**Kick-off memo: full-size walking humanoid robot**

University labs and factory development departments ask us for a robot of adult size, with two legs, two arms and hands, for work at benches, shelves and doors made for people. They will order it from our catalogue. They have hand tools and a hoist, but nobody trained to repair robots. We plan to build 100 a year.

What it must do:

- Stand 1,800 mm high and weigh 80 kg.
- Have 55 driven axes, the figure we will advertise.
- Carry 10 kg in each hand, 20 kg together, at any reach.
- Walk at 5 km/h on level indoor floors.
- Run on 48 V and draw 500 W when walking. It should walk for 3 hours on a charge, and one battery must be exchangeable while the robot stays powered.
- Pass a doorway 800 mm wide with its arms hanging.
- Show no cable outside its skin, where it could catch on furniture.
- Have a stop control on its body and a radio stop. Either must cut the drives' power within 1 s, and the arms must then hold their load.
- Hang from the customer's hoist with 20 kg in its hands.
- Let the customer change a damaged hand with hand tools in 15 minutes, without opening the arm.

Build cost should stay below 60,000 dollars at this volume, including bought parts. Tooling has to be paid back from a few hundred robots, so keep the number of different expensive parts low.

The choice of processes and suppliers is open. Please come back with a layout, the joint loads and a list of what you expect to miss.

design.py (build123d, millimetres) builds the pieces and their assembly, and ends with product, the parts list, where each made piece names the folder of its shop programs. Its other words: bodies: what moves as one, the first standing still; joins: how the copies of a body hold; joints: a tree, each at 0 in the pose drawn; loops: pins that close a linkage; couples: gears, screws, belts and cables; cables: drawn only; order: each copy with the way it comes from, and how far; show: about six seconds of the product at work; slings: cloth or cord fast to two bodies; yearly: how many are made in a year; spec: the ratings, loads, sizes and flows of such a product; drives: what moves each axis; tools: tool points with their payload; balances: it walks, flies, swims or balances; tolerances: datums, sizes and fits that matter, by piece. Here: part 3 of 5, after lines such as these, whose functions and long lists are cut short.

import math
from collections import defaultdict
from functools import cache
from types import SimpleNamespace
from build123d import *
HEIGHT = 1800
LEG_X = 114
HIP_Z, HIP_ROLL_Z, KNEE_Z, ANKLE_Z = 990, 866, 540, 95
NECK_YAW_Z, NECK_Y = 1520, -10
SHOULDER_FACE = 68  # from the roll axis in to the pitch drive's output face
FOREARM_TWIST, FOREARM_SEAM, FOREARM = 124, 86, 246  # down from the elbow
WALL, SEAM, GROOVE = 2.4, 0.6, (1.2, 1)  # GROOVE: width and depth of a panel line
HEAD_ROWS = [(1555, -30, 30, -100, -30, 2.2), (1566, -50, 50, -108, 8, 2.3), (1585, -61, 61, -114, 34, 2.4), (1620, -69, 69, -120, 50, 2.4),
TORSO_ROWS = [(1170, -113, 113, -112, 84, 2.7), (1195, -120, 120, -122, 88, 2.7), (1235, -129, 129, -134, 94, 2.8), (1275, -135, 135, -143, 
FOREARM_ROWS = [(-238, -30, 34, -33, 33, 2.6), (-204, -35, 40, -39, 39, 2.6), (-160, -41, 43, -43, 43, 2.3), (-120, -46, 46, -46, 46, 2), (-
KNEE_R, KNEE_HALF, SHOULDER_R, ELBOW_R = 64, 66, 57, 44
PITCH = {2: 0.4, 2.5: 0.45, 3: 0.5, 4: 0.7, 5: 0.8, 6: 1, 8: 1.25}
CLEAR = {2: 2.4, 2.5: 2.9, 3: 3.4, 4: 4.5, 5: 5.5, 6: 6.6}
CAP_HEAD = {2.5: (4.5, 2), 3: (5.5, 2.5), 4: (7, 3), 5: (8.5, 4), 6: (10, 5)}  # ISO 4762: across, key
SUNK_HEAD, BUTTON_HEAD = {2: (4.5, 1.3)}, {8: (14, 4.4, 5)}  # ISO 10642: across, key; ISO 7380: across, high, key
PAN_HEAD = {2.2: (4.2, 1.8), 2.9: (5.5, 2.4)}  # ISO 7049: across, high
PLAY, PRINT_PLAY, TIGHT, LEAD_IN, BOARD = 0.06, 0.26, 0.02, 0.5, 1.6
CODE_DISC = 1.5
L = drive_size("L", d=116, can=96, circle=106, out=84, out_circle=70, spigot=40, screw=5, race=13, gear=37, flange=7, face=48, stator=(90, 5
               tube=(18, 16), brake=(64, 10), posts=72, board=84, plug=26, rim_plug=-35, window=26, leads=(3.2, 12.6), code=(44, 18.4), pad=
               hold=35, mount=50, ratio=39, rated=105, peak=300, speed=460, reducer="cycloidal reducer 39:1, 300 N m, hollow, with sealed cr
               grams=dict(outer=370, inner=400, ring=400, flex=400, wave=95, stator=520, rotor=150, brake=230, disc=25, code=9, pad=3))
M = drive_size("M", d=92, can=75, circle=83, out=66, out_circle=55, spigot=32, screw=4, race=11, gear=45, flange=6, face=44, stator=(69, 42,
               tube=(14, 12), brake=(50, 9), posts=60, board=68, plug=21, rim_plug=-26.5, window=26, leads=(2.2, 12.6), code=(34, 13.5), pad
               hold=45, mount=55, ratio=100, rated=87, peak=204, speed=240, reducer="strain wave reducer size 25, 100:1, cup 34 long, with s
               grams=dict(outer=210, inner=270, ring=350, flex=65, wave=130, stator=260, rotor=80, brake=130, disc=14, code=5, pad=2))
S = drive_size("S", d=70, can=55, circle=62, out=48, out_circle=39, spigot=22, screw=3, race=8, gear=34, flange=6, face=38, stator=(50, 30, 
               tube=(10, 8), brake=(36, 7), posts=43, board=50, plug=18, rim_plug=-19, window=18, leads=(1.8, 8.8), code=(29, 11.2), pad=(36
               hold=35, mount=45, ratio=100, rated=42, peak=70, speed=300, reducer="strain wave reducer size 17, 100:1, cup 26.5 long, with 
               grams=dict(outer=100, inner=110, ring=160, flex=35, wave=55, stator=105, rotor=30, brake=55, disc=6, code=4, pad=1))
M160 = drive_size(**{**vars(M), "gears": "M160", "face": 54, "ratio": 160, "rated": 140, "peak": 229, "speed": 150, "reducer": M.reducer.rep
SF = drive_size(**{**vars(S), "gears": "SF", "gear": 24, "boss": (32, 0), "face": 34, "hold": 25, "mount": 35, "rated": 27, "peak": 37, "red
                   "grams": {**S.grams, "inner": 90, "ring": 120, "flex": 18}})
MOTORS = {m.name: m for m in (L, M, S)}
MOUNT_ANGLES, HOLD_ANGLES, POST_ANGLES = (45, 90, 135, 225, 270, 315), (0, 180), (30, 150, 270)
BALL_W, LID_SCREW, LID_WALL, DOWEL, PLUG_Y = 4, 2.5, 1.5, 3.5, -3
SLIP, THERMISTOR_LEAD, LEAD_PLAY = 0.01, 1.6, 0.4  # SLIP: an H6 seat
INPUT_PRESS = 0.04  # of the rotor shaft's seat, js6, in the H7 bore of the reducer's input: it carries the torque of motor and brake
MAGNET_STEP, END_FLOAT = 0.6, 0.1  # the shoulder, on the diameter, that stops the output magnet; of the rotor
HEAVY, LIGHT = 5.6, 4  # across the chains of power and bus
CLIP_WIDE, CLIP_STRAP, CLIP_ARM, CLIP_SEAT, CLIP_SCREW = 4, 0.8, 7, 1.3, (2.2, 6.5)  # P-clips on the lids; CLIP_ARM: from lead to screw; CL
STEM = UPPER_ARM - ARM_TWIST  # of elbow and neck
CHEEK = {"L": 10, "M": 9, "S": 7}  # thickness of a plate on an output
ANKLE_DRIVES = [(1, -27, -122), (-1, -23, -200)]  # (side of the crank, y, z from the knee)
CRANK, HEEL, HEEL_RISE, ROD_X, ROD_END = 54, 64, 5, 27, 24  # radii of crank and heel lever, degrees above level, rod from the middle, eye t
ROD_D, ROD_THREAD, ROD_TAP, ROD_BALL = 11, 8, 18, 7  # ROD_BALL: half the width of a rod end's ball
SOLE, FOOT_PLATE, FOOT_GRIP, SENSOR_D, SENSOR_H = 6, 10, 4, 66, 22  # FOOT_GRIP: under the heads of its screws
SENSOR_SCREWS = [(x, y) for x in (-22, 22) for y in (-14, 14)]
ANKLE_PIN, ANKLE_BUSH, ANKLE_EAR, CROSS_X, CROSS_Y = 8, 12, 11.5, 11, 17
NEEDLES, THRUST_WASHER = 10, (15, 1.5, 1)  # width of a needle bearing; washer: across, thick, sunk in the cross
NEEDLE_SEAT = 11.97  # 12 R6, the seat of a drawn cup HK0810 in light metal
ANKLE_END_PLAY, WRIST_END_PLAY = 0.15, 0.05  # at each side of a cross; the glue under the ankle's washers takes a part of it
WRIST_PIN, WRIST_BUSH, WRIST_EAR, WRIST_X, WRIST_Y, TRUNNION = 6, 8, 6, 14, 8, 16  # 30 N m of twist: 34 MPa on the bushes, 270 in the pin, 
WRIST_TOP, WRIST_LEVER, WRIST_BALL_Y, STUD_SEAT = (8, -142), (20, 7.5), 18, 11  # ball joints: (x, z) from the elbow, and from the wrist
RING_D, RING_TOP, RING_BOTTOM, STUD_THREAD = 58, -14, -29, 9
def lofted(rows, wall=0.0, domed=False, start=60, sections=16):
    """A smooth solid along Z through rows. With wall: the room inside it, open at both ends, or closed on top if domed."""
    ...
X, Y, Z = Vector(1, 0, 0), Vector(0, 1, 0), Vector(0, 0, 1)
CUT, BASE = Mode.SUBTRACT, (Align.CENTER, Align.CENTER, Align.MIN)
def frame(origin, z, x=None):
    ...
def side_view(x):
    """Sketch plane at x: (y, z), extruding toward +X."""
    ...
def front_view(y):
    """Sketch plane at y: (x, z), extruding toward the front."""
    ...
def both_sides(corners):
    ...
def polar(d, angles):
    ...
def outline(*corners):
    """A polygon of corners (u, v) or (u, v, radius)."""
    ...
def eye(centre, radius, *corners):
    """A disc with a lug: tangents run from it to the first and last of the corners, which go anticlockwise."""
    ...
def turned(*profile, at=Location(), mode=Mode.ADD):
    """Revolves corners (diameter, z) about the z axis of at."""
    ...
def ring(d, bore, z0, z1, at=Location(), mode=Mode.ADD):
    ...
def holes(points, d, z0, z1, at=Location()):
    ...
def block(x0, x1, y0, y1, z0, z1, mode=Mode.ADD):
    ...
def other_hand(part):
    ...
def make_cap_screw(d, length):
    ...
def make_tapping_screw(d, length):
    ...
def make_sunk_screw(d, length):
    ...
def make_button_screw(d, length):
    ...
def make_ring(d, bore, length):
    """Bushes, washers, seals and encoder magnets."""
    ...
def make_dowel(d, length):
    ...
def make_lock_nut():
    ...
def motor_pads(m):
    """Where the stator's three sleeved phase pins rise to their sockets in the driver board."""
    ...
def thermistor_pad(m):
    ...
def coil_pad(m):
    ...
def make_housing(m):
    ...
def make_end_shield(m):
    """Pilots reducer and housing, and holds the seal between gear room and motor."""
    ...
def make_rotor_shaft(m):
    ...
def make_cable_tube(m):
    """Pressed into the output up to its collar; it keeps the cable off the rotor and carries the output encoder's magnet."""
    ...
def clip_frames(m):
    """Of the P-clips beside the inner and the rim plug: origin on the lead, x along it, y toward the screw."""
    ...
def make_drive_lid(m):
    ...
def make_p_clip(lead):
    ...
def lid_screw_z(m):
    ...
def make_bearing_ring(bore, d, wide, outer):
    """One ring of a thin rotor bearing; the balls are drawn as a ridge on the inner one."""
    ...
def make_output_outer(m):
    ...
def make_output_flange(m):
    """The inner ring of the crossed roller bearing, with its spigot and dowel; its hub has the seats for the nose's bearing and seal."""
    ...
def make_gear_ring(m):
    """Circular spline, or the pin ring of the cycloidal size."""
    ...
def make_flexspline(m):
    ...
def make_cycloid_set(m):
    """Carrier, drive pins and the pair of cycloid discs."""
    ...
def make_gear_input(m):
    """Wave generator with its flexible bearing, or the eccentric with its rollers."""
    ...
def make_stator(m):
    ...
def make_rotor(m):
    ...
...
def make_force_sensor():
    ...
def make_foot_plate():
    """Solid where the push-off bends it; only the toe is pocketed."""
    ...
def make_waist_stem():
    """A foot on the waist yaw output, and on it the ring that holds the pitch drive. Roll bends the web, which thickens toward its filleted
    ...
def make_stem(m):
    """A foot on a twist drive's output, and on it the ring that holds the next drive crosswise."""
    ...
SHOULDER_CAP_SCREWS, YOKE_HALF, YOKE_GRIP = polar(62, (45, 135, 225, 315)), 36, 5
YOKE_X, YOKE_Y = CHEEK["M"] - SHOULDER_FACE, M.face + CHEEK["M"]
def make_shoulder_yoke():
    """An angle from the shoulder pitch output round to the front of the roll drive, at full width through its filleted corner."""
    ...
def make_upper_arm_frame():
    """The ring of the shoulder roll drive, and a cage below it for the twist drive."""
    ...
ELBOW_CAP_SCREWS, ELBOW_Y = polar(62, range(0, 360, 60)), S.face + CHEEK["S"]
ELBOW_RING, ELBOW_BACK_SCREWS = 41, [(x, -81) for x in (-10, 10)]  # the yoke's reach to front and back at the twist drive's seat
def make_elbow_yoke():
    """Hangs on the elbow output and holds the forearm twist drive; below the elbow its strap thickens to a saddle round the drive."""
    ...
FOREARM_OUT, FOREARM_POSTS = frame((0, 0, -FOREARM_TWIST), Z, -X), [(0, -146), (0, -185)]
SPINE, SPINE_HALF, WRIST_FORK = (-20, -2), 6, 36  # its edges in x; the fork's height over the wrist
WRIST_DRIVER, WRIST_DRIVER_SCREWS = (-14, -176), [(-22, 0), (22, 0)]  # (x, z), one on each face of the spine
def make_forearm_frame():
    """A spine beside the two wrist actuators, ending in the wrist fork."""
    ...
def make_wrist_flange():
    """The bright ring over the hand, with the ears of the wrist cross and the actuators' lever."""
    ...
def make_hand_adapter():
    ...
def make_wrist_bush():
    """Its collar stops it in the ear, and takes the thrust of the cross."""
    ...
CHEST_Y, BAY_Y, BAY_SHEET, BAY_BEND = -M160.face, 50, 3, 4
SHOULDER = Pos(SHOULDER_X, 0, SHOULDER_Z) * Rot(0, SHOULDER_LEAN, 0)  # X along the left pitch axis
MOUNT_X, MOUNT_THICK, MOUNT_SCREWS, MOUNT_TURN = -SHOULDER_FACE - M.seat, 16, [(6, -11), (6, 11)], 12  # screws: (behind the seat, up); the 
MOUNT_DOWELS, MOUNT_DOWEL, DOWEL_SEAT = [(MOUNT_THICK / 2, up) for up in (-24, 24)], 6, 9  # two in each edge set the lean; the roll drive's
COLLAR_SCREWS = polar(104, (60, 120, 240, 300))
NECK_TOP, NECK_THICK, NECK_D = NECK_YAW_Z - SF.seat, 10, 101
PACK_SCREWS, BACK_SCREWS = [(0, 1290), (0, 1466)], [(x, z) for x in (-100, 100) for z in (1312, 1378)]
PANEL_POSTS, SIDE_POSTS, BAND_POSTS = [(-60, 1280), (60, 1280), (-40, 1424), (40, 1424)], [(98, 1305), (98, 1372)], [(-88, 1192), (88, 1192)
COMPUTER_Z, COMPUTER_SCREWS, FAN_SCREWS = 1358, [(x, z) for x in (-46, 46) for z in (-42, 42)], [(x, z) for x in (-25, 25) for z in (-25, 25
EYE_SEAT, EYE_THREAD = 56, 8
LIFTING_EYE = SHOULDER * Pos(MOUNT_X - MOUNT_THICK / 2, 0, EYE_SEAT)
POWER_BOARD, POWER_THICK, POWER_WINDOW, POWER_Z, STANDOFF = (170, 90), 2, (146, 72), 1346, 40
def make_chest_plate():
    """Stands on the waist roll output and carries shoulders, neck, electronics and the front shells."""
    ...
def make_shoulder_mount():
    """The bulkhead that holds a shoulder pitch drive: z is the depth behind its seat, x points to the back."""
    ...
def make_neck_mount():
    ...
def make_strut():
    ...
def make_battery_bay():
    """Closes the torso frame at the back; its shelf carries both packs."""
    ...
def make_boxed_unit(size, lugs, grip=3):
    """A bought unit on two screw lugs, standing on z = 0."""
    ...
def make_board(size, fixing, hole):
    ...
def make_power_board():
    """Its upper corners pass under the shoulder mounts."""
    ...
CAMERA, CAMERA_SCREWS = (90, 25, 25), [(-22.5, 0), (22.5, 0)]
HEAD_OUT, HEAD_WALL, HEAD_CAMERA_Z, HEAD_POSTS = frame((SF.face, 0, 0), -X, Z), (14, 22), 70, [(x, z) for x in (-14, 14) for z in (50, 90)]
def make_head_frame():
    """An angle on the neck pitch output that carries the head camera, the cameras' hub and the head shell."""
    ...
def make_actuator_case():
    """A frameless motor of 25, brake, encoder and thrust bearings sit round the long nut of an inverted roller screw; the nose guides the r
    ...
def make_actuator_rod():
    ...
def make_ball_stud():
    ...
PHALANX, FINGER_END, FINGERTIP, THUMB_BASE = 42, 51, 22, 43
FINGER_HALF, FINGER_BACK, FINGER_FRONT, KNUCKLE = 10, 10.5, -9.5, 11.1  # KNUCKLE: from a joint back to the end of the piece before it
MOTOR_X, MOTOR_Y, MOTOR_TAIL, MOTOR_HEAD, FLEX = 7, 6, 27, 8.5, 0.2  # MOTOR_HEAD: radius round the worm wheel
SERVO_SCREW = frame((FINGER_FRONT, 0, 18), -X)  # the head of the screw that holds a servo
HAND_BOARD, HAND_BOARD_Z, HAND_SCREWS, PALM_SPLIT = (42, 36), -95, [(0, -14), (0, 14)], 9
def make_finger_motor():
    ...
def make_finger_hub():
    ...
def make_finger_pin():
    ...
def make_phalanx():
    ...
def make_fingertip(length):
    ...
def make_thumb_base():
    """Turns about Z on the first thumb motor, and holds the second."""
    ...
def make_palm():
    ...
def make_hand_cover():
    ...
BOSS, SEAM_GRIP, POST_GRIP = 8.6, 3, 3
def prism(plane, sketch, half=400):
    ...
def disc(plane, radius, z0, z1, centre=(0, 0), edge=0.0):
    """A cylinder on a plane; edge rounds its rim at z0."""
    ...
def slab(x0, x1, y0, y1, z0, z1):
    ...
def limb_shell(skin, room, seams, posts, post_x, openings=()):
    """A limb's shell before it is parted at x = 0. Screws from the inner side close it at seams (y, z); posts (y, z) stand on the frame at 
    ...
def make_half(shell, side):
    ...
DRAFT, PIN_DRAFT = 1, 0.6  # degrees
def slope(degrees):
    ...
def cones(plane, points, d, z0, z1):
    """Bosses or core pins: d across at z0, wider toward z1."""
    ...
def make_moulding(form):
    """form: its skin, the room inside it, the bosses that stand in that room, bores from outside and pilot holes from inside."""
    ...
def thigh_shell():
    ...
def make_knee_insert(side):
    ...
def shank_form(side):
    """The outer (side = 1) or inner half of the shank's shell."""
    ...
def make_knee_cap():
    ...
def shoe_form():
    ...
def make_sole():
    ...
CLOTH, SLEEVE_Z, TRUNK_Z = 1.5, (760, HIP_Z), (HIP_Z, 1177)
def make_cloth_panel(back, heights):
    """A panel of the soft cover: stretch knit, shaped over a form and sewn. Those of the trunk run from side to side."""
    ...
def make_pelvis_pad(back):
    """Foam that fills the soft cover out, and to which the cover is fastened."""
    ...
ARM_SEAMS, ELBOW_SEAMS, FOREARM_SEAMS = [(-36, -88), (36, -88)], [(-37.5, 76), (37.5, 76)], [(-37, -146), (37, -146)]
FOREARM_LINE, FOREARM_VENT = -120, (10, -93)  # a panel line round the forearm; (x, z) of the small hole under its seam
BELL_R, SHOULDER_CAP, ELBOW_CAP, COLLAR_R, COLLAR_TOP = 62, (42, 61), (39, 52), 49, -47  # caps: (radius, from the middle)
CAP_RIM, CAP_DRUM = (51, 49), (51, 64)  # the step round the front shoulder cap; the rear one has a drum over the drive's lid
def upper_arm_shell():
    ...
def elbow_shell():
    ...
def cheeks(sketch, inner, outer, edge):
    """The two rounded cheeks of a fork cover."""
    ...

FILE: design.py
def fork_half(skin, room, back, points, face_y):
    """The front or back half of a fork cover, screwed to its yoke at points (x, z)."""
    at = front_view(0)
    with BuildPart() as hollow:
        add(room)
        holes(points, BOSS - 0.6, *sorted((-back * face_y, -back * 80)), at)
    with BuildPart() as cover:
        add(skin)
        block(-200, 200, *sorted((0, back * 200)), -200, 200, Mode.INTERSECT)
        add(hollow.part, mode=CUT)
        holes(points, CLEAR[3], *sorted((-back * face_y, -back * 80)), at)
        holes(points, 5.8, *sorted((-back * (face_y + 4), -back * 80)), at)
    return cover.part


SHOULDER_BACK_SCREWS = [(YOKE_X - 4.5, z) for z in (-12, 12)]


def make_shoulder_cover(back):
    (radius, half), x, along = SHOULDER_CAP, -SHOULDER_FACE, side_view(0).location
    rim, high = CAP_DRUM if back > 0 else CAP_RIM
    with BuildPart() as skin:
        add(cheeks(eye((0, 0), radius, (x - 12, 46, 9), (x - 12, -46, 9)), M.face, half, 7))
        turned((0, x + 1), (2 * BELL_R - 2, x + 1), (2 * BELL_R - 1, x + 6), (160, -25), (160, 50), (0, 50), at=along, mode=Mode.INTERSECT)
        add(disc(front_view(0), rim, -back * high, -back * M.face, edge=min(high - M.face - 1, 8)))
        turned((0, x), (2 * BELL_R, x), (2 * BELL_R, x + 7), (2 * BELL_R - 6, x + 13), (96, x + 23), (0, x + 23), at=along)
        add(disc(front_view(0), SHOULDER_R + 1.5, -M.face, M.face), mode=CUT)
        add(prism(front_view(0), outline((-53, 0), (-62, -75), (0, -75), (0, 0)), M.face), mode=CUT)  # the arm swings in to here
    with BuildPart() as room:
        add(cheeks(eye((0, 0), radius - WALL, (x - 12, YOKE_HALF, 6), (x - 12, -YOKE_HALF, 6)), M.face - 1, half - WALL, 7 - WALL))
        turned((0, x - 1), (2 * BELL_R - 5.4, x - 1), (2 * BELL_R - 5.4, x + 7), (154, -25), (154, 50), (0, 50), at=along, mode=Mode.INTERSECT)
        ring(2 * BELL_R - 5, 0, x - 1, x + 4.5, along)
        if back > 0:
            add(disc(front_view(0), rim - WALL, WALL - high, 1 - M.face, edge=8 - WALL))
        block(x - 1, -40, -M.face - 1, M.face + 1, -YOKE_HALF - 0.5, YOKE_HALF + 0.5)  # lets the half slide past the yoke
    return fork_half(skin.part, room.part, back, *((SHOULDER_BACK_SCREWS, M.face) if back > 0 else (SHOULDER_CAP_SCREWS, YOKE_Y)))


def make_elbow_cover(back):
    (radius, half), d, low, blend = ELBOW_CAP, 2 * COLLAR_R, -FOREARM_SEAM, -76  # the cheeks run out into the collar at blend
    with BuildPart() as skin:
        add(cheeks(eye((0, 0), radius, (-26, low + 1, 8), (26, low + 1, 8)), S.face, half, 5))
        turned((0, blend - 4), (d - 4, blend - 4), (113, -46), (130, -22), (130, 50), (0, 50), mode=Mode.INTERSECT)
        turned((0, low), (d - 1, low), (d, COLLAR_TOP - 7), (d - 12, COLLAR_TOP), (0, COLLAR_TOP))
    with BuildPart() as room:
        add(cheeks(eye((0, 0), radius - WALL, (WALL - 26, low + 1, 4), (26 - WALL, low + 1, 4)), S.face - 1, half - WALL, 5 - WALL))
        turned((0, blend - 4), (d - 9, blend - 4), (108, -46), (124, -22), (124, 50), (0, 50), mode=Mode.INTERSECT)
        turned((0, low - 1), (d - 5.8, low - 1), (d - 4.8, COLLAR_TOP - 8), (d - 14, COLLAR_TOP - WALL), (52, COLLAR_TOP - WALL), (52, COLLAR_TOP + 1), (0, COLLAR_TOP + 1))
        block(-26.5, 26.5, 1 - S.face, S.face - 1, low, COLLAR_TOP + 1)  # lets the half slide past the yoke
    return fork_half(skin.part, room.part, back, *((ELBOW_BACK_SCREWS, ELBOW_RING) if back > 0 else (ELBOW_CAP_SCREWS, ELBOW_Y)))


@cache
def forearm_shell():
    cuff = prism(front_view(0), outline((-50, 28 - FOREARM), (-8, 19 - FOREARM, 30), (12, 10 - FOREARM, 30), (50, 10 - FOREARM), (50, -FOREARM), (-50, -FOREARM)))
    line = slab(-60, 60, -60, 60, FOREARM_LINE, FOREARM_LINE + GROOVE[0]) - lofted(FOREARM_ROWS, GROOVE[1])
    return limb_shell(lofted(FOREARM_ROWS) - line, lofted(FOREARM_ROWS, WALL), FOREARM_SEAMS, FOREARM_POSTS, SPINE[0], [cuff, disc(front_view(0), 1.5, -60, 60, FOREARM_VENT)])


# ---------------------------------------------------------------- torso
PLATE_Y, PANEL_Y, BACK_Y, SOCKET_R, SOCKET_DEPTH = CHEST_Y - CHEEK["M"], -53, 30, 63, 5  # the chest plate's front; the seams behind the chest panel and before the back shell
BAND_EDGE = [(-170, 1190), (-108, 1190, 14), (-88, 1210, 60), (-35, 1282, 70), (BACK_Y, 1312)]  # between black and white, (y, z)
PANEL_EDGE = [(58, 1180), (80, 1312, 300), (94, 1410, 300), (108, 1540)]  # of the chest panel, (x, z)
LIGHT_BAR = [(48, 1301, 40), (66, 1308, 12), (77, 1341), (73, 1341), (61, 1319, 10), (46, 1314, 40)]
CHEST_CAMERA, BEZEL = frame((0, -113, 1259), -Y, X), (3.5, 2)  # the raised rim round it: wide, high
PACK_HALF, PACK_Y, PACK_Z = 93, (BAY_Y + BAY_SHEET, 150), (1200, 1481)
CONSOLE, CONSOLE_SIZE, CONSOLE_HOLE = frame((0, 76, 1507), Y + Z, X), (108, 30), 16.5  # a flat behind the neck
CONTROLS = {"Main switch": -38, "Stop button": 0, "Charge socket": 38}
MUSHROOM = [(22, 0), (22, 3), (15, 4), (15, 10), (30, 11), (30, 16), (24, 19.5), (0, 20.5)]  # (diameter, height)
FLUSH_BUTTON, SOCKET_RIM = [(22, 0), (20, 2), (14, 2), (14, 1.5), (0, 1.5)], [(21, 0), (21, 2), (16, 2), (16, 5), (12.5, 5), (12.5, -4), (0, -4)]
# Two fans blow about 6 l/s in at the flanks, onto the computer; the air passes power board and drives, and leaves the back shell 15 K warmer.
INLET_FAN, INLET, INLET_SCREWS = frame((113, -86, 1338), -X, Y), 40, [(x, y) for x in (-16, 16) for y in (-16, 16)]
INLET_SLOTS = [(-14, 22), (-7, 34), (0, 36), (7, 34), (14, 22)]  # (height, length)
VENTS = range(1225, 1354, 8)  # heights of the outlets


@cache
def torso_bodies():
    """The torso's skin with its openings, and the room inside."""
    socket = SHOULDER * disc(side_view(0), SOCKET_R + 0.3, MOUNT_X - SOCKET_DEPTH - 0.3, 0)
    with BuildPart() as skin:
        add(lofted(TORSO_ROWS))
        add([socket, socket.mirror(Plane.YZ)], mode=CUT)
        for s in (1, -1):
            turned((0, 0), (24, 0), (24, 5), (39, 14), (39, 40), (0, 40), at=handed(LIFTING_EYE, s), mode=CUT)
        holes([(0, NECK_Y)], NECK_D + 0.6, NECK_TOP, HEIGHT)
    return skin.part, lofted(TORSO_ROWS, WALL, domed=True)


def above_band(gap):
    return prism(side_view(0), outline(*[(c[0], c[1] + gap, *c[2:]) for c in BAND_EDGE], (BACK_Y, 1600), (BAND_EDGE[0][0], 1600)))


def inside_panel(gap):
    return prism(front_view(0), outline(*both_sides([(c[0] + gap, *c[1:]) for c in PANEL_EDGE])))


def light_slot(play=0.0):
    rim = outline(*both_sides(LIGHT_BAR)).wire()
    return Solid.extrude(front_view(-100) * Face(rim.offset_2d(play / 2, Kind.INTERSECTION) if play else rim), Y * -80)


def hollow_front(posts, *blocks):
    """Hollows a front piece of the torso, leaving posts that reach back to the chest plate."""
    face = front_view(PLATE_Y)
    add(torso_bodies()[1].cut(*[disc(face, BOSS / 2, 0, 120, p) for p in posts], *blocks), mode=CUT)
    holes(posts, 2.3, 0, 9, face)


SPACER = 50  # holds the chest panel in front of the computer


def make_spacer(d, across, length, stud):
    """A hexagon spacer, male and female."""
    with BuildPart() as spacer:
        with BuildSketch():
            RegularPolygon(across / 2, 6, major_radius=False)
        extrude(amount=-length)
        ring(d, 0, -length - stud, -length)
        holes([(0, 0)], d, -10, 0)
    return spacer.part


def chest_form():
    """The satin chest panel, with the camera's cradle and the slot for the light bar."""
    face, camera, front = front_view(PLATE_Y), Plane(CHEST_CAMERA), inside_panel(0) & slab(-200, 200, -200, PANEL_Y, BAND_EDGE[0][1] + SEAM, 1600)
    neck = disc(Plane.XY, NECK_D / 2 + 0.3, NECK_TOP, NECK_TOP + 46, (0, NECK_Y))

    def cradle(grow, z):
        return Solid.extrude_taper((camera.offset(z) * SlotOverall(CAMERA[0] + grow, CAMERA[1] + grow)).face(), camera.z_dir * 50, -DRAFT)

    def core_pin(post):
        """The seat of an insert, and below it a taper that hollows the post down to the wall."""
        deep = 73.5 if post[1] < COMPUTER_Z else 64.5
        return disc(face, 3, SPACER, SPACER + 8.5, post) + cones(face, [post], 5.4, deep, SPACER + 8)

    bezel = cradle(2 * BEZEL[0], 0) & Pos(0, -BEZEL[1], 0) * lofted(TORSO_ROWS)
    return SimpleNamespace(skin=(lofted(TORSO_ROWS) & front) + bezel - light_slot(PRINT_PLAY), room=(torso_bodies()[1] + neck) & front,
                           bosses=[cradle(5, -POST_GRIP), *cones(face, PANEL_POSTS, 10, SPACER, 90)], pilots=[core_pin(p) for p in PANEL_POSTS],
                           bores=[cradle(0.6, 0), *cones(camera, CAMERA_SCREWS, CLEAR[3], -POST_GRIP, 0), *cones(camera, [(0, 0)], 14, -POST_GRIP, 0)])


LED_Y, LED_Z = -134, 1307.5


def make_light_bar():
    """A light guide, flush with the chest; the LED strip is bonded to its flat back."""
    with BuildPart() as bar:
        add(light_slot())
        add(lofted(TORSO_ROWS), mode=Mode.INTERSECT)
        add(lofted(TORSO_ROWS, 6, domed=True) - slab(-45, 45, -200, LED_Y, 1290, 1330), mode=CUT)
    return bar.part


def make_chest_side():
    with BuildPart() as side:
        add(torso_bodies()[0])
        add((above_band(SEAM) & slab(0, 200, -200, 200, 1100, 1535)) - (inside_panel(SEAM) & slab(-200, 200, -200, PANEL_Y + SEAM, 1100, 1600)), mode=Mode.INTERSECT)
        hollow_front(SIDE_POSTS, INLET_FAN * (slab(-INLET / 2, INLET / 2, -INLET / 2, INLET / 2, -40, 0) - disc(Plane.XY, INLET / 2 - 1.2, -40, 0)))  # the fan's duct
        holes(INLET_SCREWS, 2.3, -9.6, 0, INLET_FAN)
        with BuildSketch(Plane(INLET_FAN)):
            for height, length in INLET_SLOTS:
                with Locations((0, height)):
                    SlotOverall(length, 5.4)
        extrude(amount=-40, mode=CUT)
    return side.part


def make_waist_band():
    with BuildPart() as band:
        add(torso_bodies()[0])
        add(slab(-200, 200, -165, BACK_Y, 1100, 1400) - above_band(0), mode=Mode.INTERSECT)
        hollow_front(BAND_POSTS, slab(-200, 200, -200, PLATE_Y - 2, TRUNK_Z[1] + 2, 1400) - lofted(TORSO_ROWS, 6, domed=True))  # thicker across the narrow front
    return band.part


def pack_body(wall):
    """The back pack: two upright blocks with a groove between them."""
    (y0, y1), low, high, half = PACK_Y, PACK_Z[0] + wall, PACK_Z[1] - wall, PACK_HALF - wall
    lean = (y1 - y0) * slope(PIN_DRAFT)
    with BuildPart() as pack:
        extrude(Plane.XY.offset(low - 1) * outline(*both_sides([(half, y0), (half - lean, y1 - wall, 14 - wall), (9, y1 - wall, 6), (4, y1 - 4 - wall, 4)])), high - low + 2)
        add(prism(side_view(0), outline((y0, low), (2 * y1 - y0, low + 2 * lean), (2 * y1 - y0, high - 2 * lean), (y0, high))), mode=Mode.INTERSECT)
        chamfer([e for e in pack.faces().sort_by(Axis.Z)[-1].edges() if e.center().Y > y0 + 1], 3.5 - wall / 2)
    return pack.part

def make_back_shell():
    face = front_view(BAY_Y + BAY_SHEET)
    with BuildPart() as shell:
        add(torso_bodies()[0])
        block(-200, 200, BACK_Y + SEAM, 200, 1100, 1600, Mode.INTERSECT)
        with BuildSketch(Plane(CONSOLE)):
            SlotOverall(*CONSOLE_SIZE)
        extrude(amount=-14)
        add(torso_bodies()[1].cut(*[disc(face, BOSS / 2, -80, 0, p) for p in BACK_SCREWS]), mode=CUT)
        with BuildSketch(Plane(CONSOLE).offset(-WALL)):
            SlotOverall(*[size - 2 * WALL for size in CONSOLE_SIZE])
        extrude(amount=-14, mode=CUT)
        holes([(x, 0) for x in CONTROLS.values()], CONSOLE_HOLE, -WALL, 0, CONSOLE)
        block(-PACK_HALF - 0.4, PACK_HALF + 0.4, BAY_Y - 1, 200, PACK_Z[0] - 0.4, PACK_Z[1] + 0.4, CUT)
        holes(BACK_SCREWS, CLEAR[3], -POST_GRIP, 0, face)
        holes(BACK_SCREWS, 6, -80, -POST_GRIP, face)
        with BuildSketch(side_view(0)):
            with Locations([(BACK_Y + 14, z) for z in VENTS]):
                SlotOverall(18, 4)
        extrude(amount=200, both=True, mode=CUT)
    return shell.part


def pack_form():
    face = front_view(PACK_Y[0])
    return SimpleNamespace(skin=pack_body(0), room=pack_body(WALL), bosses=cones(face, PACK_SCREWS, 11.4, 0, -100), pilots=[],
                           bores=cones(face, PACK_SCREWS, 8.4, -POST_GRIP, -100) + cones(face, PACK_SCREWS, CLEAR[3], 0, -POST_GRIP))


def make_back_pack():
    return make_moulding(pack_form())


def make_panel_unit(head):
    """A switch or socket for a hole of 16; head: its outline in front of the panel."""
    with BuildPart() as unit:
        turned((0, -20), (14, -20), (14, -10), (16, -10), (16, 0), *head)
    return unit.part


def make_shoulder_socket():
    """The glossy collar round a shoulder pitch drive: z is the depth behind the drive's seat, y is up."""
    d, front = 2 * SOCKET_R, 1 - M.seat
    with BuildPart() as collar:
        turned((d - 2, front), (d, front + 8), (d, SOCKET_DEPTH), (d - 2 * WALL, SOCKET_DEPTH), (d - 2 * WALL, 0), (M.d + 2, 0), (M.d + 2, -POST_GRIP), (d - 2 * WALL, -POST_GRIP), (d - 2 * WALL, front + 8), (d - 2 - 2 * WALL, front))
        block(-70, 70, -70, 44, 0, SOCKET_DEPTH, CUT)
        holes(COLLAR_SCREWS, CLEAR[3], -POST_GRIP, 0)
        holes([(0, MOUNT_THICK / 2)], 22, -SOCKET_R - 1, 0.5 - EYE_SEAT, front_view(0))  # for the lifting eye
    return collar.part


# ---------------------------------------------------------------- head
NECK_PITCH_Z, NECK_WALL = NECK_YAW_Z + STEM, 2
VISOR = Pos(0, -104, 1568) * Rot(65, 0, 0)  # the plane of its rim; z points out through the visor
EAR, EAR_D, EAR_X, EYE_D = (8, 1700), 48, 71, 12  # side rings, (y, z)
SOUND_PORT, SOUND_PORT_D = (10, 1640), 6  # under each ring, for the microphones


def make_neck_sleeve():
    return make_ring(NECK_D, NECK_D - 2 * NECK_WALL, NECK_PITCH_Z - 10 - NECK_TOP)


def make_visor():
    with BuildPart() as visor:
        add(VISOR.inverse() * (lofted(HEAD_ROWS) - lofted(HEAD_ROWS, WALL, domed=True)))
        block(-200, 200, -200, 400, 0, 200, Mode.INTERSECT)
    return visor.part


def make_head_shell():
    face, posts = front_view(NECK_Y + HEAD_WALL[1]), [(x, NECK_PITCH_Z + z) for x, z in HEAD_POSTS]
    pivot, r = Pos(0, NECK_Y, NECK_PITCH_Z), NECK_D / 2 + 1.5
    with BuildPart() as room:
        add(lofted(HEAD_ROWS, WALL, domed=True))
        holes(posts, BOSS, -80, 0, face)
        holes([(0, EAR[1] - 16)], EYE_D + 5, -90, -58, front_view(0))
        for s in (1, -1):
            holes([EAR], EAR_D + 5, *sorted((s * (EAR_X - 8), s * 90)), side_view(0))
    with BuildPart() as shell:
        add(lofted(HEAD_ROWS))
        add(VISOR * slab(-200, 200, -200, 400, -0.1, 200), mode=CUT)  # with a gap for the glue
        add(room.part, mode=CUT)
        for z, length in ((-70, 2 * r + 92), (4, 2 * r + 14)):  # the neck's opening, wide enough to nod
            with BuildSketch(Plane(pivot).offset(z)):
                SlotOverall(length, 2 * r, rotation=90)
        loft(mode=CUT)
        holes(posts, CLEAR[3], -POST_GRIP, 0, face)
        holes(posts, 6, -80, -POST_GRIP, face)  # screwed from behind, so that it lifts off with its visor
        holes([(0, EAR[1] - 16)], EYE_D + PRINT_PLAY, -90, -50, front_view(0))  # rear camera
        holes([EAR], EYE_D + PRINT_PLAY, -90, 90, side_view(0))
        holes([SOUND_PORT], SOUND_PORT_D, -90, 90, side_view(0))
        for s in (1, -1):
            holes([EAR], EAR_D + PRINT_PLAY, *sorted((s * (EAR_X - 5), s * 90)), side_view(0))
    return shell.part


def make_ear_ring():
    with BuildPart() as ear:
        turned((EYE_D + 0.4, 0), (EAR_D, 0), (EAR_D, 8), (EAR_D - 3, 10), (EAR_D - 8, 10), (EAR_D - 12, 7), (EYE_D + 0.4, 7))
    return ear.part


# ================================================================ where each copy sits, what holds it, and in which order it goes in
pieces, shapes, places, bodies = {}, {}, defaultdict(list), defaultdict(list)
joins, joints, loops, couples, drives, cables, tools, slings = [], [], [], [], [], [], [], []
WHITE, BLACK, GLOSS, SATIN, GREY = "white paint", "#0a0a0c plastic", "#060607 paint", "#15171c paint", "#3a3b3e paint"
ALU, HARD_ALU = "aluminium 6061-T6", "aluminium 7075-T6"


def made(name, shape, material, finish):
    pieces[name], shapes[name] = {"folder": name.lower().replace(" ", "_"), "material": material, "finish": finish}, shape


def made_pair(name, shape, material, finish):
    left = cache(shape)
    made(f"Left {name}", left, material, finish)
    made(f"Right {name}", lambda: other_hand(left()), material, finish)


def bought(name, shape, sold_as, grams=None, material="steel", finish="steel", threads=()):
    pieces[name], shapes[name] = {"bought": sold_as}, shape
    if grams:
        pieces[name].update(grams=grams, material=material, finish=finish, **({"threads": list(threads)} if threads else {}))


def threads(points, d, z0, z1, at=Location(), male=False):
    return [{"male": male, "d": d, "pitch": PITCH[d], "from": spot(at, x, y, z0), "to": spot(at, x, y, z1)} for x, y in points]


def spot(at, x=0, y=0, z=0):
    return [round(v, 4) for v in (at * Pos(x, y, z)).position]


def way(at, v=Z):
    return [round(c, 6) for c in (at * Pos(v)).position - at.position]


def handed(at, side):
    """A frame of the left side, mirrored for side = -1."""
    flip = lambda v: (side * v[0], v[1], v[2])
    return frame(flip(tuple(at.position)), flip(way(at)), flip(way(at, X)))


def copy(piece, at, body):
    places[piece].append(at)
    bodies[body].append(name := f"{piece}-{len(places[piece])}")
    return name


def step(order, names, come=None, travel=40):
    order.append({"put": list(names), **({"from": list(come), "travel": travel} if come is not None else {})})


def put(order, piece, at, body, come=None, travel=40, join=None):
    """One copy in a step of its own; come is a direction in the copy's own frame."""
    name = copy(piece, at, body)
    step(order, [name], None if come is None else way(at, come), travel)
    if join:
        joins.append([name, *join])
    return name


def put_group(order, name, steps, come, travel):
    order.append({"group": name, "steps": steps})
    step(order, [f"@{name}"], come, travel)


def screws(order, d, length, at, points, z, body, down=True):
    """Screws whose heads bear at z of the frame; they point down its z axis, or up it.
    Those of drives, links and rods are class 12.9 and go in with thread locker."""
    kinds = ((PAN_HEAD, "Tapping screw ", "TAPPING ", make_tapping_screw), (SUNK_HEAD, "Countersunk screw M", "ISO10642 M", make_sunk_screw),
             (BUTTON_HEAD, "Button screw M", "ISO7380 M", make_button_screw), (CAP_HEAD, "Screw M", "ISO4762 M", make_cap_screw))
    _, word, standard, shape = next(kind for kind in kinds if d in kind[0])
    piece = f"{word}{d}x{length}"
    bought(piece, lambda: shape(d, length), f"{standard}{d}x{length}")
    at = at.location if isinstance(at, Plane) else at
    step(order, [copy(piece, at * Pos(x, y, z) * Rot(0 if down else 180, 0, 0), body) for x, y in points], way(at, Z if down else -Z), length + 30)


def hinge(name, on, moves, at, axis, limits):
    joints.append({"name": name, "type": "hinge", "on": on, "moves": moves, "at": list(at), "axis": list(axis), **({"range": list(limits)} if limits else {})})


def cable(d, *points):
    """Points are (body, frame, place, direction), the last two in that frame."""
    cables.append({"d": d, "finish": "black rubber", "through": [[body, spot(at, *place), way(at, Vector(to).normalized())] for body, at, place, to in points]})


def list_reducer(m):
    g = m.grams
    bought(f"Output bearing {m.gears}", lambda: make_output_outer(m), m.reducer, g["outer"])
    bought(f"Output flange {m.gears}", lambda: make_output_flange(m), m.reducer, g["inner"], threads=threads(polar(m.out_circle, m.outputs), m.screw, 0, m.race))
    for name, shape, grams in zip(gear_names(m), (make_gear_ring, make_cycloid_set if m is L else make_flexspline, make_gear_input), (g["ring"], g["flex"], g["wave"])):
        bought(name, lambda shape=shape: shape(m), m.reducer, grams)


def list_drive_pieces(m):
    n, g, brake = m.name, m.grams, f"spring-applied brake 48 V, {m.brake_nm} N m, hub with two flats"
    made(f"Drive housing {n}", lambda: make_housing(m), ALU, "aluminium")
    made(f"End shield {n}", lambda: make_end_shield(m), ALU, "aluminium")
    made(f"Rotor shaft {n}", lambda: make_rotor_shaft(m), "alloy steel 42CrMo4", "blackened steel")
    made(f"Cable tube {n}", lambda: make_cable_tube(m), ALU, "aluminium")
    made(f"Drive lid {n}", lambda: make_drive_lid(m), "PC-ABS V0", "black plastic")
    made(f"Driver board {n}", lambda: make_driver_board(m), "FR4", "green plastic")
    list_reducer(m)
    bought(f"Stator {n}", lambda: make_stator(m), m.motor, g["stator"], finish="copper")
    bought(f"Rotor {n}", lambda: make_rotor(m), m.motor, g["rotor"])
    for word in ("outer", "inner"):
        bought(f"Rotor bearing {word} {n}", lambda word=word: make_bearing_ring(m.shaft[0], m.ball, BALL_W, word == "outer"), f"ball bearing {m.bearing}-2RS C3", 3)
    for word, size in (("Shaft", m.seal), ("Nose", m.nose_seal)):
        bought(f"{word} seal {n}", lambda size=size: make_ring(size[1], size[0], size[2]), "radial shaft seal {} x {} x {}".format(*size), 2, "rubber NBR", "black rubber")
    bought(f"Brake {n}", lambda: make_brake(m), brake, g["brake"])
    bought(f"Brake disc {n}", lambda: make_brake_disc(m), brake, g["disc"])
    bought(f"Motor encoder ring {n}", lambda: make_ring(m.code[0], m.shaft[0] - TIGHT / 2, CODE_DISC), f"nonius code disc {m.code[0]} x {m.shaft[0]}, 32 and 31 pole pairs on a steel carrier", g["code"])
    bought(f"Output encoder ring {n}", lambda: make_ring(m.tube[0] + 4, m.tube[0] - MAGNET_STEP - 4 * TIGHT, 2.5), f"two-pole encoder ring {m.tube[0] + 4} x 2.5, NdFeB N42, on a plastic press-on sleeve", 2)
    bought(f"Thermal pad {n}", lambda: make_thermal_pad(m), "self-adhesive thermal gap pad 6 W/mK, 4 thick before it is squeezed, cut to shape", g["pad"], "silicone", "grey plastic")


def gear_names(m):
    return ["Pin ring L", "Cycloid set L", "Eccentric L"] if m is L else [f"{part} {m.gears}" for part in ("Circular spline", "Flexspline", "Wave generator")]


def drive(order, name, m, at, fixed, out, turning, axis, limits, inverted=False, joint=None, gain=1.0, partner=None, most=math.inf, lead=LIGHT):
    """Builds a drive aside and screws it into its link. at: the reducer's frame, on body fixed; out: the output's, on body turning; inverted: the housing rides on the moving link;
    most: the torque at which its driver limits the current; lead: the chain that its clips grip."""
    n, rotor, steps, reducer = m.name, f"{name} rotor", [], []
    motor = at * Pos(0, 0, m.gear - MOTORS[n].gear)

    def bearing(kind, z, seat_at, body):
        rings = [copy(f"{kind} bearing outer {n}", seat_at * Pos(0, 0, z), body), copy(f"{kind} bearing inner {n}", at * Pos(0, 0, z), rotor)]
        step(steps, rings, way(at, -Z), m.end)
        return rings

    housing = put(steps, f"Drive housing {n}", motor, fixed)
    rear = bearing("Rotor", m.floor, at, fixed)
    stator = put(steps, f"Stator {n}", motor, fixed, -Z, 50, (housing, "glue"))
    shaft = put(steps, f"Rotor shaft {n}", motor, rotor, -Z, m.end)
    magnets = put(steps, f"Rotor {n}", motor, rotor, -Z, 70, (shaft, "glue"))
    shield = put(steps, f"End shield {n}", motor, fixed, -Z)
    put(steps, f"Shaft seal {n}", at * Pos(0, 0, m.gear - 1.5), fixed, -Z, join=(shield, "press"))
    gears = [copy(piece, place, body) for piece, place, body in zip(gear_names(m), (at, out, at), (fixed, turning, rotor))]
    flange = copy(f"Output flange {m.gears}", out, turning)
    step(steps, gears[2:], way(at, -Z))  # pressed on alone, with the shaft's rear end on the anvil
    front = bearing("Nose" if m is L else "Rotor", m.nose_z, out, turning)
    step(reducer, [*gears[:2], flange, copy(f"Output bearing {m.gears}", at, fixed)])
    put(reducer, f"Nose seal {n}", out * Pos(0, 0, m.tip_z), turning, Z, join=(flange, "press"))
    put_group(steps, f"{name} reducer", reducer, way(at, -Z), 40)
    screws(steps, m.screw, m.hold, at, polar(m.circle, HOLD_ANGLES), m.hold_z, fixed, down=False)
    tube = put(steps, "Cable tube SF" if m is SF else f"Cable tube {n}", out, turning, -Z, m.end + 10, (flange, "press"))
    brake = copy(f"Brake {n}", motor, fixed)
    step(steps, [brake, copy(f"Brake disc {n}", motor, rotor)], way(at))
    put(steps, f"Motor encoder ring {n}", at * Pos(0, 0, m.disc_z), rotor, Z, join=(shaft, "press"))
    put(steps, f"Thermal pad {n}", motor, fixed, Z, join=(brake, "glue"))
    put(steps, f"Driver board {n}", at * Pos(0, 0, m.board_z), fixed, Z)
    put(steps, f"Output encoder ring {n}", out * Pos(0, 0, m.board_z + 2), turning, Z, join=(tube, "press"))
    put(steps, f"Drive lid {n}", motor, fixed, Z)
    screws(steps, LID_SCREW, m.lid_screw, at, polar(m.posts, POST_ANGLES), lid_screw_z(m), fixed)
    for clip in clip_frames(m):  # the leads are plugged and clipped before the drive goes into its seat
        put(steps, f"P-clip {lead}", at * clip, fixed, Z, 10)
    screws(steps, *CLIP_SCREW, at, [spot(clip, y=CLIP_ARM)[:2] for clip in clip_frames(m)], clip.position.Z + CLIP_STRAP, fixed)
    joins.extend([a, b, "press"] for a, b in ((rear[1], shaft), (front[1], shaft), (gears[2], shaft)))
    put_group(order, f"{name} drive", steps, way(at, -Z), m.end - m.seat + 15)
    screws(order, m.screw, m.mount, at, polar(m.circle, MOUNT_ANGLES), 1 + m.screw, fixed, down=False)

    hinge(name, *((turning, fixed) if inverted else (fixed, turning)), spot(at, z=m.face), axis, limits)
    hinge(rotor, fixed, rotor, spot(at, z=m.floor), axis, None)
    couples.append({"follows": rotor, "drive": name, "ratio": m.ratio if inverted else -m.ratio, "between": [gears[2], gears[1]], "unit": True})
    drives.append({"joint": joint or name, "by": [stator, magnets], "rated": round(min(m.rated * gain, most)), "peak": round(min(m.peak * gain, most)), "speed": round(m.speed / max(gain / 2, 1)), "brake": True, **({"with": partner} if partner else {})})
    for d, pad in [(m.leads[0], pad) for pad in motor_pads(m)] + [(THERMISTOR_LEAD, thermistor_pad(m))]:
        cable(d, (fixed, at, (*pad, m.floor - 1), Z), (fixed, at, (*pad, m.board_z), Z))
    cable(1.2, (fixed, at, (*coil_pad(m), m.back + m.brake[1]), Z), (fixed, at, (*coil_pad(m), m.board_z), Z))  # brake coil
    return SimpleNamespace(m=m, at=at, out=out, fixed=fixed, turning=turning)


def bolt_output(order, d, grip=None, sideways=False):
    """sideways: the link overhangs the screws, so each is brought in from the side."""
    grip, points = grip or CHEEK[d.m.name], polar(d.m.out_circle, d.m.outputs)
    length = max(n for n in (10, 12, 16, 20, 25) if n - grip <= d.m.race - 1.5)
    for batch in [[point] for point in points] if sideways else [points]:
        screws(order, d.m.screw, length, d.out, batch, -grip, d.turning, down=False)
        if sideways:
            order[-1] = {"put": order[-1]["put"], "path": [way(d.out, Z * -(length + 2)), way(d.out, Vector(batch[0]) * 3)]}


for size in MOTORS.values():
    list_drive_pieces(size)
for size in (M160, SF):
    list_reducer(size)
made("Cable tube SF", lambda: make_cable_tube(SF), ALU, "aluminium")
for name in ("outer", "inner"):
    bought(f"Nose bearing {name} L", lambda name=name: make_bearing_ring(L.shaft[0], *L.nose_ball, name == "outer"), "ball bearing 6805-2RS C3", 11)
for size in (HEAVY, LIGHT):
    bought(f"P-clip {size}", lambda d=size: make_p_clip(d), f"nylon P-clip that grips a lead of {size}", 0.2, "PA6", "white plastic")
made("Pelvis", make_pelvis, HARD_ALU, "aluminium")
made_pair("hip link", lambda: make_cross_link(*HIP_LINK), HARD_ALU, "aluminium")
made("Hip yoke", make_hip_yoke, HARD_ALU, "aluminium")
made_pair("thigh frame", make_thigh_frame, HARD_ALU, "aluminium")
made_pair("shank frame", make_shank_frame, HARD_ALU, "aluminium")
made("Ankle fork", make_ankle_fork, HARD_ALU, "black anodised aluminium")
made("Ankle crank", make_ankle_crank, HARD_ALU, "aluminium")
made("Long ankle rod", lambda: make_ankle_rod(rod_length(*ANKLE_DRIVES[0][1:])), "stainless steel 303", "stainless steel")
made("Short ankle rod", lambda: make_ankle_rod(rod_length(*ANKLE_DRIVES[1][1:])), "stainless steel 303", "stainless steel")
made("Ankle cross", lambda: make_cross(*ANKLE_CROSS), "alloy steel 42CrMo4", "blackened steel")
made("Ankle clevis", make_ankle_clevis, HARD_ALU, "black anodised aluminium")
made("Foot plate", make_foot_plate, HARD_ALU, "aluminium")
bought("Rod end", make_rod_end, "rod end M8 male, wide ball with collars", 22, threads=threads([(0, 0)], ROD_THREAD, -14, -38, male=True))
bought("Rod end ball", make_rod_ball, "rod end M8 male, wide ball with collars", 9)
bought("Lock nut", make_lock_nut, "ISO4035 M8")
bought("Needle bearing", lambda: make_ring(ANKLE_BUSH, ANKLE_PIN + 0.04, NEEDLES), "drawn cup needle bearing HK0810", 3)  # oversize until it is pressed in
bought("Thrust washer", lambda: make_ring(THRUST_WASHER[0], ANKLE_PIN + 0.2, THRUST_WASHER[1]), "PTFE-faced thrust washer 8 x 15 x 1.5", 1.4, "bronze", "bronze")
bought("Ankle pin", lambda: make_dowel(ANKLE_PIN, 2 * FORK_HALF), "hardened dowel pin 8 m6 x 45, ISO 8734", 18)
bought("Ankle trunnion", lambda: make_dowel(ANKLE_PIN, 22), "hardened dowel pin 8 m6 x 22, ISO 8734", 9)
bought("Ankle fuse", lambda: make_boxed_unit((26, 14, 20), FUSE_SCREWS), "fuse holder with leads and a mini blade fuse 20 A 58 V", 12, "PA6", "black plastic")
bought("Force sensor", make_force_sensor, "six-axis force sensor 66 x 22, 4 kN, CAN", 210, "aluminium", "aluminium", threads(SENSOR_SCREWS, 5, 0, 9) + threads(SENSOR_SCREWS, 5, SENSOR_H, SENSOR_H - 9))

tolerances = {f"Rotor shaft {n}": {"features": [{"at": [(m.shaft[3] + INPUT_PRESS) / 2, 0, m.teeth_z + m.race / 2], "size": "js6", "ra": 0.8}]} for n, m in MOTORS.items()}
for name, ear in (("Ankle fork", X * (CROSS_X + ANKLE_EAR / 2)), ("Ankle clevis", Y * (CROSS_Y + ANKLE_EAR / 2))):
    tolerances[name] = {"features": [{"at": list(ear * s), "d": NEEDLE_SEAT, "size": "H6"} for s in (1, -1)]}


def ball_joint(name, on, moves, at, axis, swing):
    joints.append({"name": name, "type": "ball", "on": on, "moves": moves, "at": list(at), "axis": list(axis), "range": [-swing, swing]})


def build_leg(order, s):
    side = "left" if s > 0 else "right"
    own = side.title()
    hip, yoke, thigh, shank, cross, foot = (f"{side} {n}" for n in ("hip", "hip yoke", "thigh", "shank", "ankle cross", "foot"))
    at_hip, at_knee, at_ankle, at_floor = (Pos(s * LEG_X, 0, z) for z in (HIP_ROLL_Z, KNEE_Z, ANKLE_Z, 0))
    pitch_out, roll_seat = (at_hip * handed(f, s) for f in cross_frames(*HIP_LINK))

    pitch = drive(order, f"{side} hip pitch", L, Pos(0, 0, HIP_Z) * handed(HIP_PITCH_SEAT, s), "pelvis", pitch_out, hip, -X, (-40, 100), lead=HEAVY)
    whole, order = order, []  # the leg is built and dressed aside
    put(order, f"{own} hip link", at_hip, hip)
    roll = drive(order, f"{side} hip roll", L, roll_seat, hip, at_hip * HIP_ROLL_OUT, yoke, Y * -s, (-32, 36), lead=HEAVY)
    put(order, "Hip yoke", at_hip, yoke, -Y, 120)
    bolt_output(order, roll, HIP_CHEEK)
    yaw = drive(order, f"{side} hip yaw", M, at_hip * HIP_YAW_SEAT, yoke, at_knee * handed(HIP_YAW_OUT, s), thigh, Z * s, (-30, 30), lead=HEAVY)
    put(order, f"{own} thigh frame", at_knee, thigh, -Z)
    bolt_output(order, yaw)

    lower = []
    put(lower, f"{own} shank frame", at_knee, shank)
    fork = put(lower, "Ankle fork", at_ankle, shank, -Z)
    screws(lower, 5, 45, at_ankle * side_view(0).location, FORK_SCREWS, FORK_HALF, shank)
    fuse = at_knee * handed(ANKLE_FUSE, s)
    put(lower, "Ankle fuse", fuse, shank, Z)
    screws(lower, 3, 8, fuse, FUSE_SCREWS, 3, shank)
    knee = drive(lower, f"{side} knee", L, at_knee * handed(KNEE_SEAT, s), shank, at_knee * handed(KNEE_OUT, s), thigh, X, (0, 135), inverted=True, lead=HEAVY)  # the gap in front closes when the leg is straight
    hinge(f"{side} ankle pitch", shank, cross, spot(at_ankle), X, (-39, 39))
    hinge(f"{side} ankle roll", cross, foot, spot(at_ankle), Y * -s, (-15, 15))
    calf = []  # beyond 25 degrees of pitch the controller narrows the roll: a rod nears its drive, and the shoe the shell
    for k, (turn, y, z) in enumerate(ANKLE_DRIVES):
        name = f"{side} {('outer', 'inner')[k]} crank"
        seat = at_knee * handed(ankle_seat(turn, y, z), s)
        axes = (f"{side} ankle pitch", f"{side} ankle roll")
        calf.append(drive(lower, name, S, seat, shank, frame(spot(seat), way(seat), CRANK_PIN), name, X, (-62, 50), joint=axes[k], partner=axes[1 - k], gain=2 * (HEEL, ROD_X)[k] / CRANK))
        put(lower, "Ankle crank", calf[k].out, name, -Z)
        bolt_output(lower, calf[k])
    for turn in (90, -90):
        put(lower, "Needle bearing", at_ankle * Rot(0, turn, 0) * Pos(0, 0, FORK_HALF - NEEDLES), shank, Z, join=(fork, "press"))

    heel = []
    put(heel, "Force sensor", at_floor * Pos(0, 0, SOLE + FOOT_PLATE), foot)
    clevis = put(heel, "Ankle clevis", at_ankle, foot, Z)
    screws(heel, 5, 20, at_ankle, SENSOR_SCREWS, CLEVIS_Z + CLEVIS_BASE, foot)
    steps = []
    spider = put(steps, "Ankle cross", at_ankle, cross)
    for out in (X * CROSS_X, X * -CROSS_X, Y * CROSS_Y, Y * -CROSS_Y):
        put(steps, "Thrust washer", at_ankle * frame(out, out) * Pos(0, 0, -ANKLE_END_PLAY - THRUST_WASHER[1]), cross, Z, join=(spider, "glue"))
    put_group(heel, cross, steps, Z, 40)
    for turn in (90, -90):
        put(heel, "Needle bearing", at_ankle * Rot(turn, 0, 0) * Pos(0, 0, CROSS_Y + ANKLE_EAR - NEEDLES), foot, Z, 60, (clevis, "press"))
        put(heel, "Ankle trunnion", at_ankle * Rot(turn, 0, 0) * Pos(0, 0, CROSS_Y + ANKLE_EAR - 22), cross, Z, 70, (spider, "press"))
    put_group(lower, f"{side} heel", heel, -Z, 60)
    put(lower, "Ankle pin", at_ankle * Rot(0, 90 * s, 0) * Pos(0, 0, -FORK_HALF), cross, Z, 60, (spider, "press"))
    for k, (turn, y, z) in reversed(list(enumerate(ANKLE_DRIVES))):
        rod, crank, steps = f"{side} {('outer', 'inner')[k]} rod", calf[k].turning, []
        top, bottom = at_knee.position + Vector(s * turn * ROD_X, y, z) + CRANK_PIN, at_ankle.position + X * (s * turn * ROD_X) + HEEL_PIN
        middle, length = frame((top + bottom) / 2, top - bottom, X), rod_length(y, z)
        put(steps, f"{('Long', 'Short')[k]} ankle rod", middle, rod)
        for end, other, body in ((top, bottom, crank), (bottom, top, foot)):
            at = frame(end, end - other, X)
            put(steps, "Lock nut", frame(middle.position, end - other, X) * Pos(0, 0, length / 2), rod, Z)
            step(steps, [copy("Rod end", at, rod), copy("Rod end ball", at, body)], way(at))
        put_group(lower, rod, steps, Y, 60)
        screws(lower, ROD_THREAD, 25, frame(top, X * (-s * turn)), [(0, 0)], ROD_BALL, crank)
        screws(lower, ROD_THREAD, 25, frame(bottom, X * (s * turn)), [(0, 0)], ROD_BALL, foot)
        ball_joint(rod, crank, rod, top, (top - bottom).normalized(), 60)
        loops.append({"between": [rod, foot], "at": list(bottom), "axis": [1, 0, 0], "type": "ball"})
    leg = SimpleNamespace(s=s, side=side, own=own, pitch=pitch, roll=roll, yaw=yaw, knee=knee, calf=calf, fuse=fuse, foot=foot, at_hip=at_hip, at_knee=at_knee, at_floor=at_floor)
    dress_shank(lower, leg)
    order += [{"group": shank, "steps": lower}, {"put": [f"@{shank}"], "path": [[-s * 8, 0, 0], [0, -220, 0]]}]
    bolt_output(order, knee, 6.5)
    dress_thigh(order, leg)
    put_group(whole, f"{side} leg", order, X * s, 150)
    bolt_output(whole, pitch)
    return leg


for name, half in (("outer", 1), ("inner", -1)):
    made_pair(f"{name} thigh shell", lambda half=half: make_half(thigh_shell(), half), "PA12", WHITE)
    made_pair(f"{name} shank shell", lambda half=half: make_moulding(shank_form(half)), "ABS", WHITE)
for name, whole in (("upper arm", upper_arm_shell), ("elbow", elbow_shell), ("forearm", forearm_shell)):
    made(f"Outer {name} shell", lambda whole=whole: make_half(whole(), 1), "PA12", WHITE)
    made(f"Inner {name} shell", lambda whole=whole: make_half(whole(), -1), "PA12", WHITE)
for name, back in (("Front", -1), ("Rear", 1)):
    made_pair(f"{name.lower()} shoulder cover", lambda back=back: make_shoulder_cover(back), "PA12", WHITE)
    made(f"{name} elbow cover", lambda back=back: make_elbow_cover(back), "PA12", WHITE)
    made_pair(f"{name.lower()} hip cover", lambda back=back: make_cloth_panel(back, SLEEVE_Z), "fabric", "black fabric")
    made(f"{name} waist cover", lambda back=back: make_cloth_panel(back, TRUNK_Z), "fabric", "black fabric")
    made(f"{name} pelvis pad", lambda back=back: make_pelvis_pad(back), "foam", "black rubber")
made_pair("outer knee insert", lambda: make_knee_insert(1), "resin", BLACK)
made_pair("inner knee insert", lambda: make_knee_insert(-1), "resin", BLACK)
made_pair("knee cap", make_knee_cap, "PA12", WHITE)
made("Shoe", lambda: make_moulding(shoe_form()), "ABS", GREY)
made("Sole", make_sole, "rubber NR", "black rubber")
made("Waist stem", make_waist_stem, HARD_ALU, "aluminium")
made("Waist link", lambda: make_cross_link(*WAIST_LINK), HARD_ALU, "aluminium")
made("Chest plate", make_chest_plate, HARD_ALU, "aluminium")
made("Shoulder mount", make_shoulder_mount, HARD_ALU, "aluminium")
made("Neck mount", make_neck_mount, ALU, "aluminium")
made("Strut", make_strut, ALU, "aluminium")
made("Battery bay", make_battery_bay, "aluminium 5052-H32", "aluminium")
made("Power board", make_power_board, "FR4", "green plastic")
made("Stem", lambda: make_stem(S), HARD_ALU, "aluminium")
made("Neck stem", lambda: make_stem(SF), HARD_ALU, "aluminium")
made("Head frame", make_head_frame, ALU, "aluminium")
made("Shoulder yoke", make_shoulder_yoke, HARD_ALU, "aluminium")
made("Upper arm frame", make_upper_arm_frame, HARD_ALU, "aluminium")
made("Elbow yoke", make_elbow_yoke, HARD_ALU, "aluminium")
made("Forearm frame", make_forearm_frame, HARD_ALU, "aluminium")
made("Wrist cross", lambda: make_cross(*WRIST_CROSS), "alloy steel 42CrMo4", "blackened steel")
made("Wrist flange", make_wrist_flange, HARD_ALU, "aluminium")
made("Hand adapter", make_hand_adapter, HARD_ALU, "aluminium")
made("Chest panel", lambda: make_moulding(chest_form()), "ABS", SATIN)
made_pair("chest side", make_chest_side, "PA12", GLOSS)
made("Waist band", make_waist_band, "PA12", WHITE)
made("Back shell", make_back_shell, "PA12", WHITE)

made("Back pack", make_back_pack, "PC-ABS V0", SATIN)
made("Shoulder socket", make_shoulder_socket, "PA12", GLOSS)
made("Light bar", make_light_bar, "resin", "#1040ff plastic")
made("Neck sleeve", make_neck_sleeve, "rubber EPDM", "black rubber")
made("Head shell", make_head_shell, "PA12", WHITE)
made("Visor", make_visor, "PC", BLACK)
made("Ear ring", make_ear_ring, "PA12", WHITE)
made_pair("palm", make_palm, "PA12", BLACK)
made_pair("hand cover", make_hand_cover, "PA12", BLACK)
made("Hand board", lambda: make_board(HAND_BOARD, HAND_SCREWS, 2.7), "FR4", "green plastic")
made("Phalanx", make_phalanx, "PA12", BLACK)
made("Finger end", lambda: make_fingertip(FINGER_END), "PA12", BLACK)
made("Fingertip", lambda: make_fingertip(FINGERTIP), "PA12", BLACK)
made("Thumb base", make_thumb_base, "PA12", BLACK)
FINGER_DRIVE = "finger servo 24 V 0.25 A: brushless motor 12 mm, self-locking worm gearbox 720:1 with a steel wheel of 28 teeth, module 0.5, holds 2.5 N m, encoder, square hollow output"
WRIST_DRIVE = "inverted roller screw linear actuator 48 V 4 A, lead 1, 900 N, stroke 38, with spring-applied brake, encoder and ball studs"
bought("Finger motor", make_finger_motor, FINGER_DRIVE, 21, finish="blackened steel", threads=threads([(0, 0)], 2, MOTOR_X + FINGER_FRONT, -6.6, SERVO_SCREW))
bought("Finger hub", make_finger_hub, FINGER_DRIVE, 4)
bought("Finger pin", make_finger_pin, "parallel key DIN 6885 B 5 x 5 x 20", 3.9, finish="blackened steel")
bought("Finger pad", lambda: make_ring(8, 0, -2), "FOOT 8x2")
bought("Wrist actuator", make_actuator_case, WRIST_DRIVE, 190)
bought("Wrist actuator rod", make_actuator_rod, WRIST_DRIVE, 28)
bought("Wrist driver", lambda: make_boxed_unit((34, 16, 8), WRIST_DRIVER_SCREWS), "miniature servo driver 48 V 5 A, CAN FD, with brake output and latching plugs", 14, "aluminium", "black anodised aluminium")
bought("Ball stud", make_ball_stud, WRIST_DRIVE, 5, threads=threads([(0, 0)], 5, STUD_SEAT - WRIST_BALL_Y, STUD_SEAT - WRIST_BALL_Y - STUD_THREAD, male=True))
bought("Wrist bush", make_wrist_bush, "PTFE-lined flanged bush 6 x 8 x 7", 1.6, "bronze", "bronze")
bought("Wrist pin", lambda: make_dowel(WRIST_PIN, 2 * (WRIST_Y + WRIST_EAR)), "hardened dowel pin 6 m6 x 28, ISO 8734", 6.2)
bought("Wrist trunnion", lambda: make_dowel(WRIST_PIN, TRUNNION), "hardened dowel pin 6 m6 x 16, ISO 8734", 3.5)
for name, size in (("Chest dowel", 16), ("Bay dowel", 12)):
    bought(name, lambda length=size: make_dowel(MOUNT_DOWEL, length), f"hardened dowel pin 6 m6 x {size}, ISO 8734", round(0.22 * size, 1))
bought("Hand dowel", lambda: make_dowel(3, 14), "hardened dowel pin 3 m6 x 14, ISO 8734", 0.8)
bought("Insert", lambda: make_ring(6, 5, -8), "INSERT M5x8")
bought("Spacer", lambda: make_spacer(5, 8, SPACER, 8), "hexagon spacer M5 x 50, 8 across flats, male and female", 22,
       threads=threads([(0, 0)], 5, 0, -10) + threads([(0, 0)], 5, -SPACER, -SPACER - 8, male=True))
bought("Standoff", lambda: make_spacer(3, 5.5, STANDOFF, BAY_SHEET), "hexagon spacer M3 x 40, 5.5 across flats, female and short male", 8,
       threads=threads([(0, 0)], 3, 0, -10) + threads([(0, 0)], 3, -STANDOFF, -STANDOFF - BAY_SHEET, male=True))
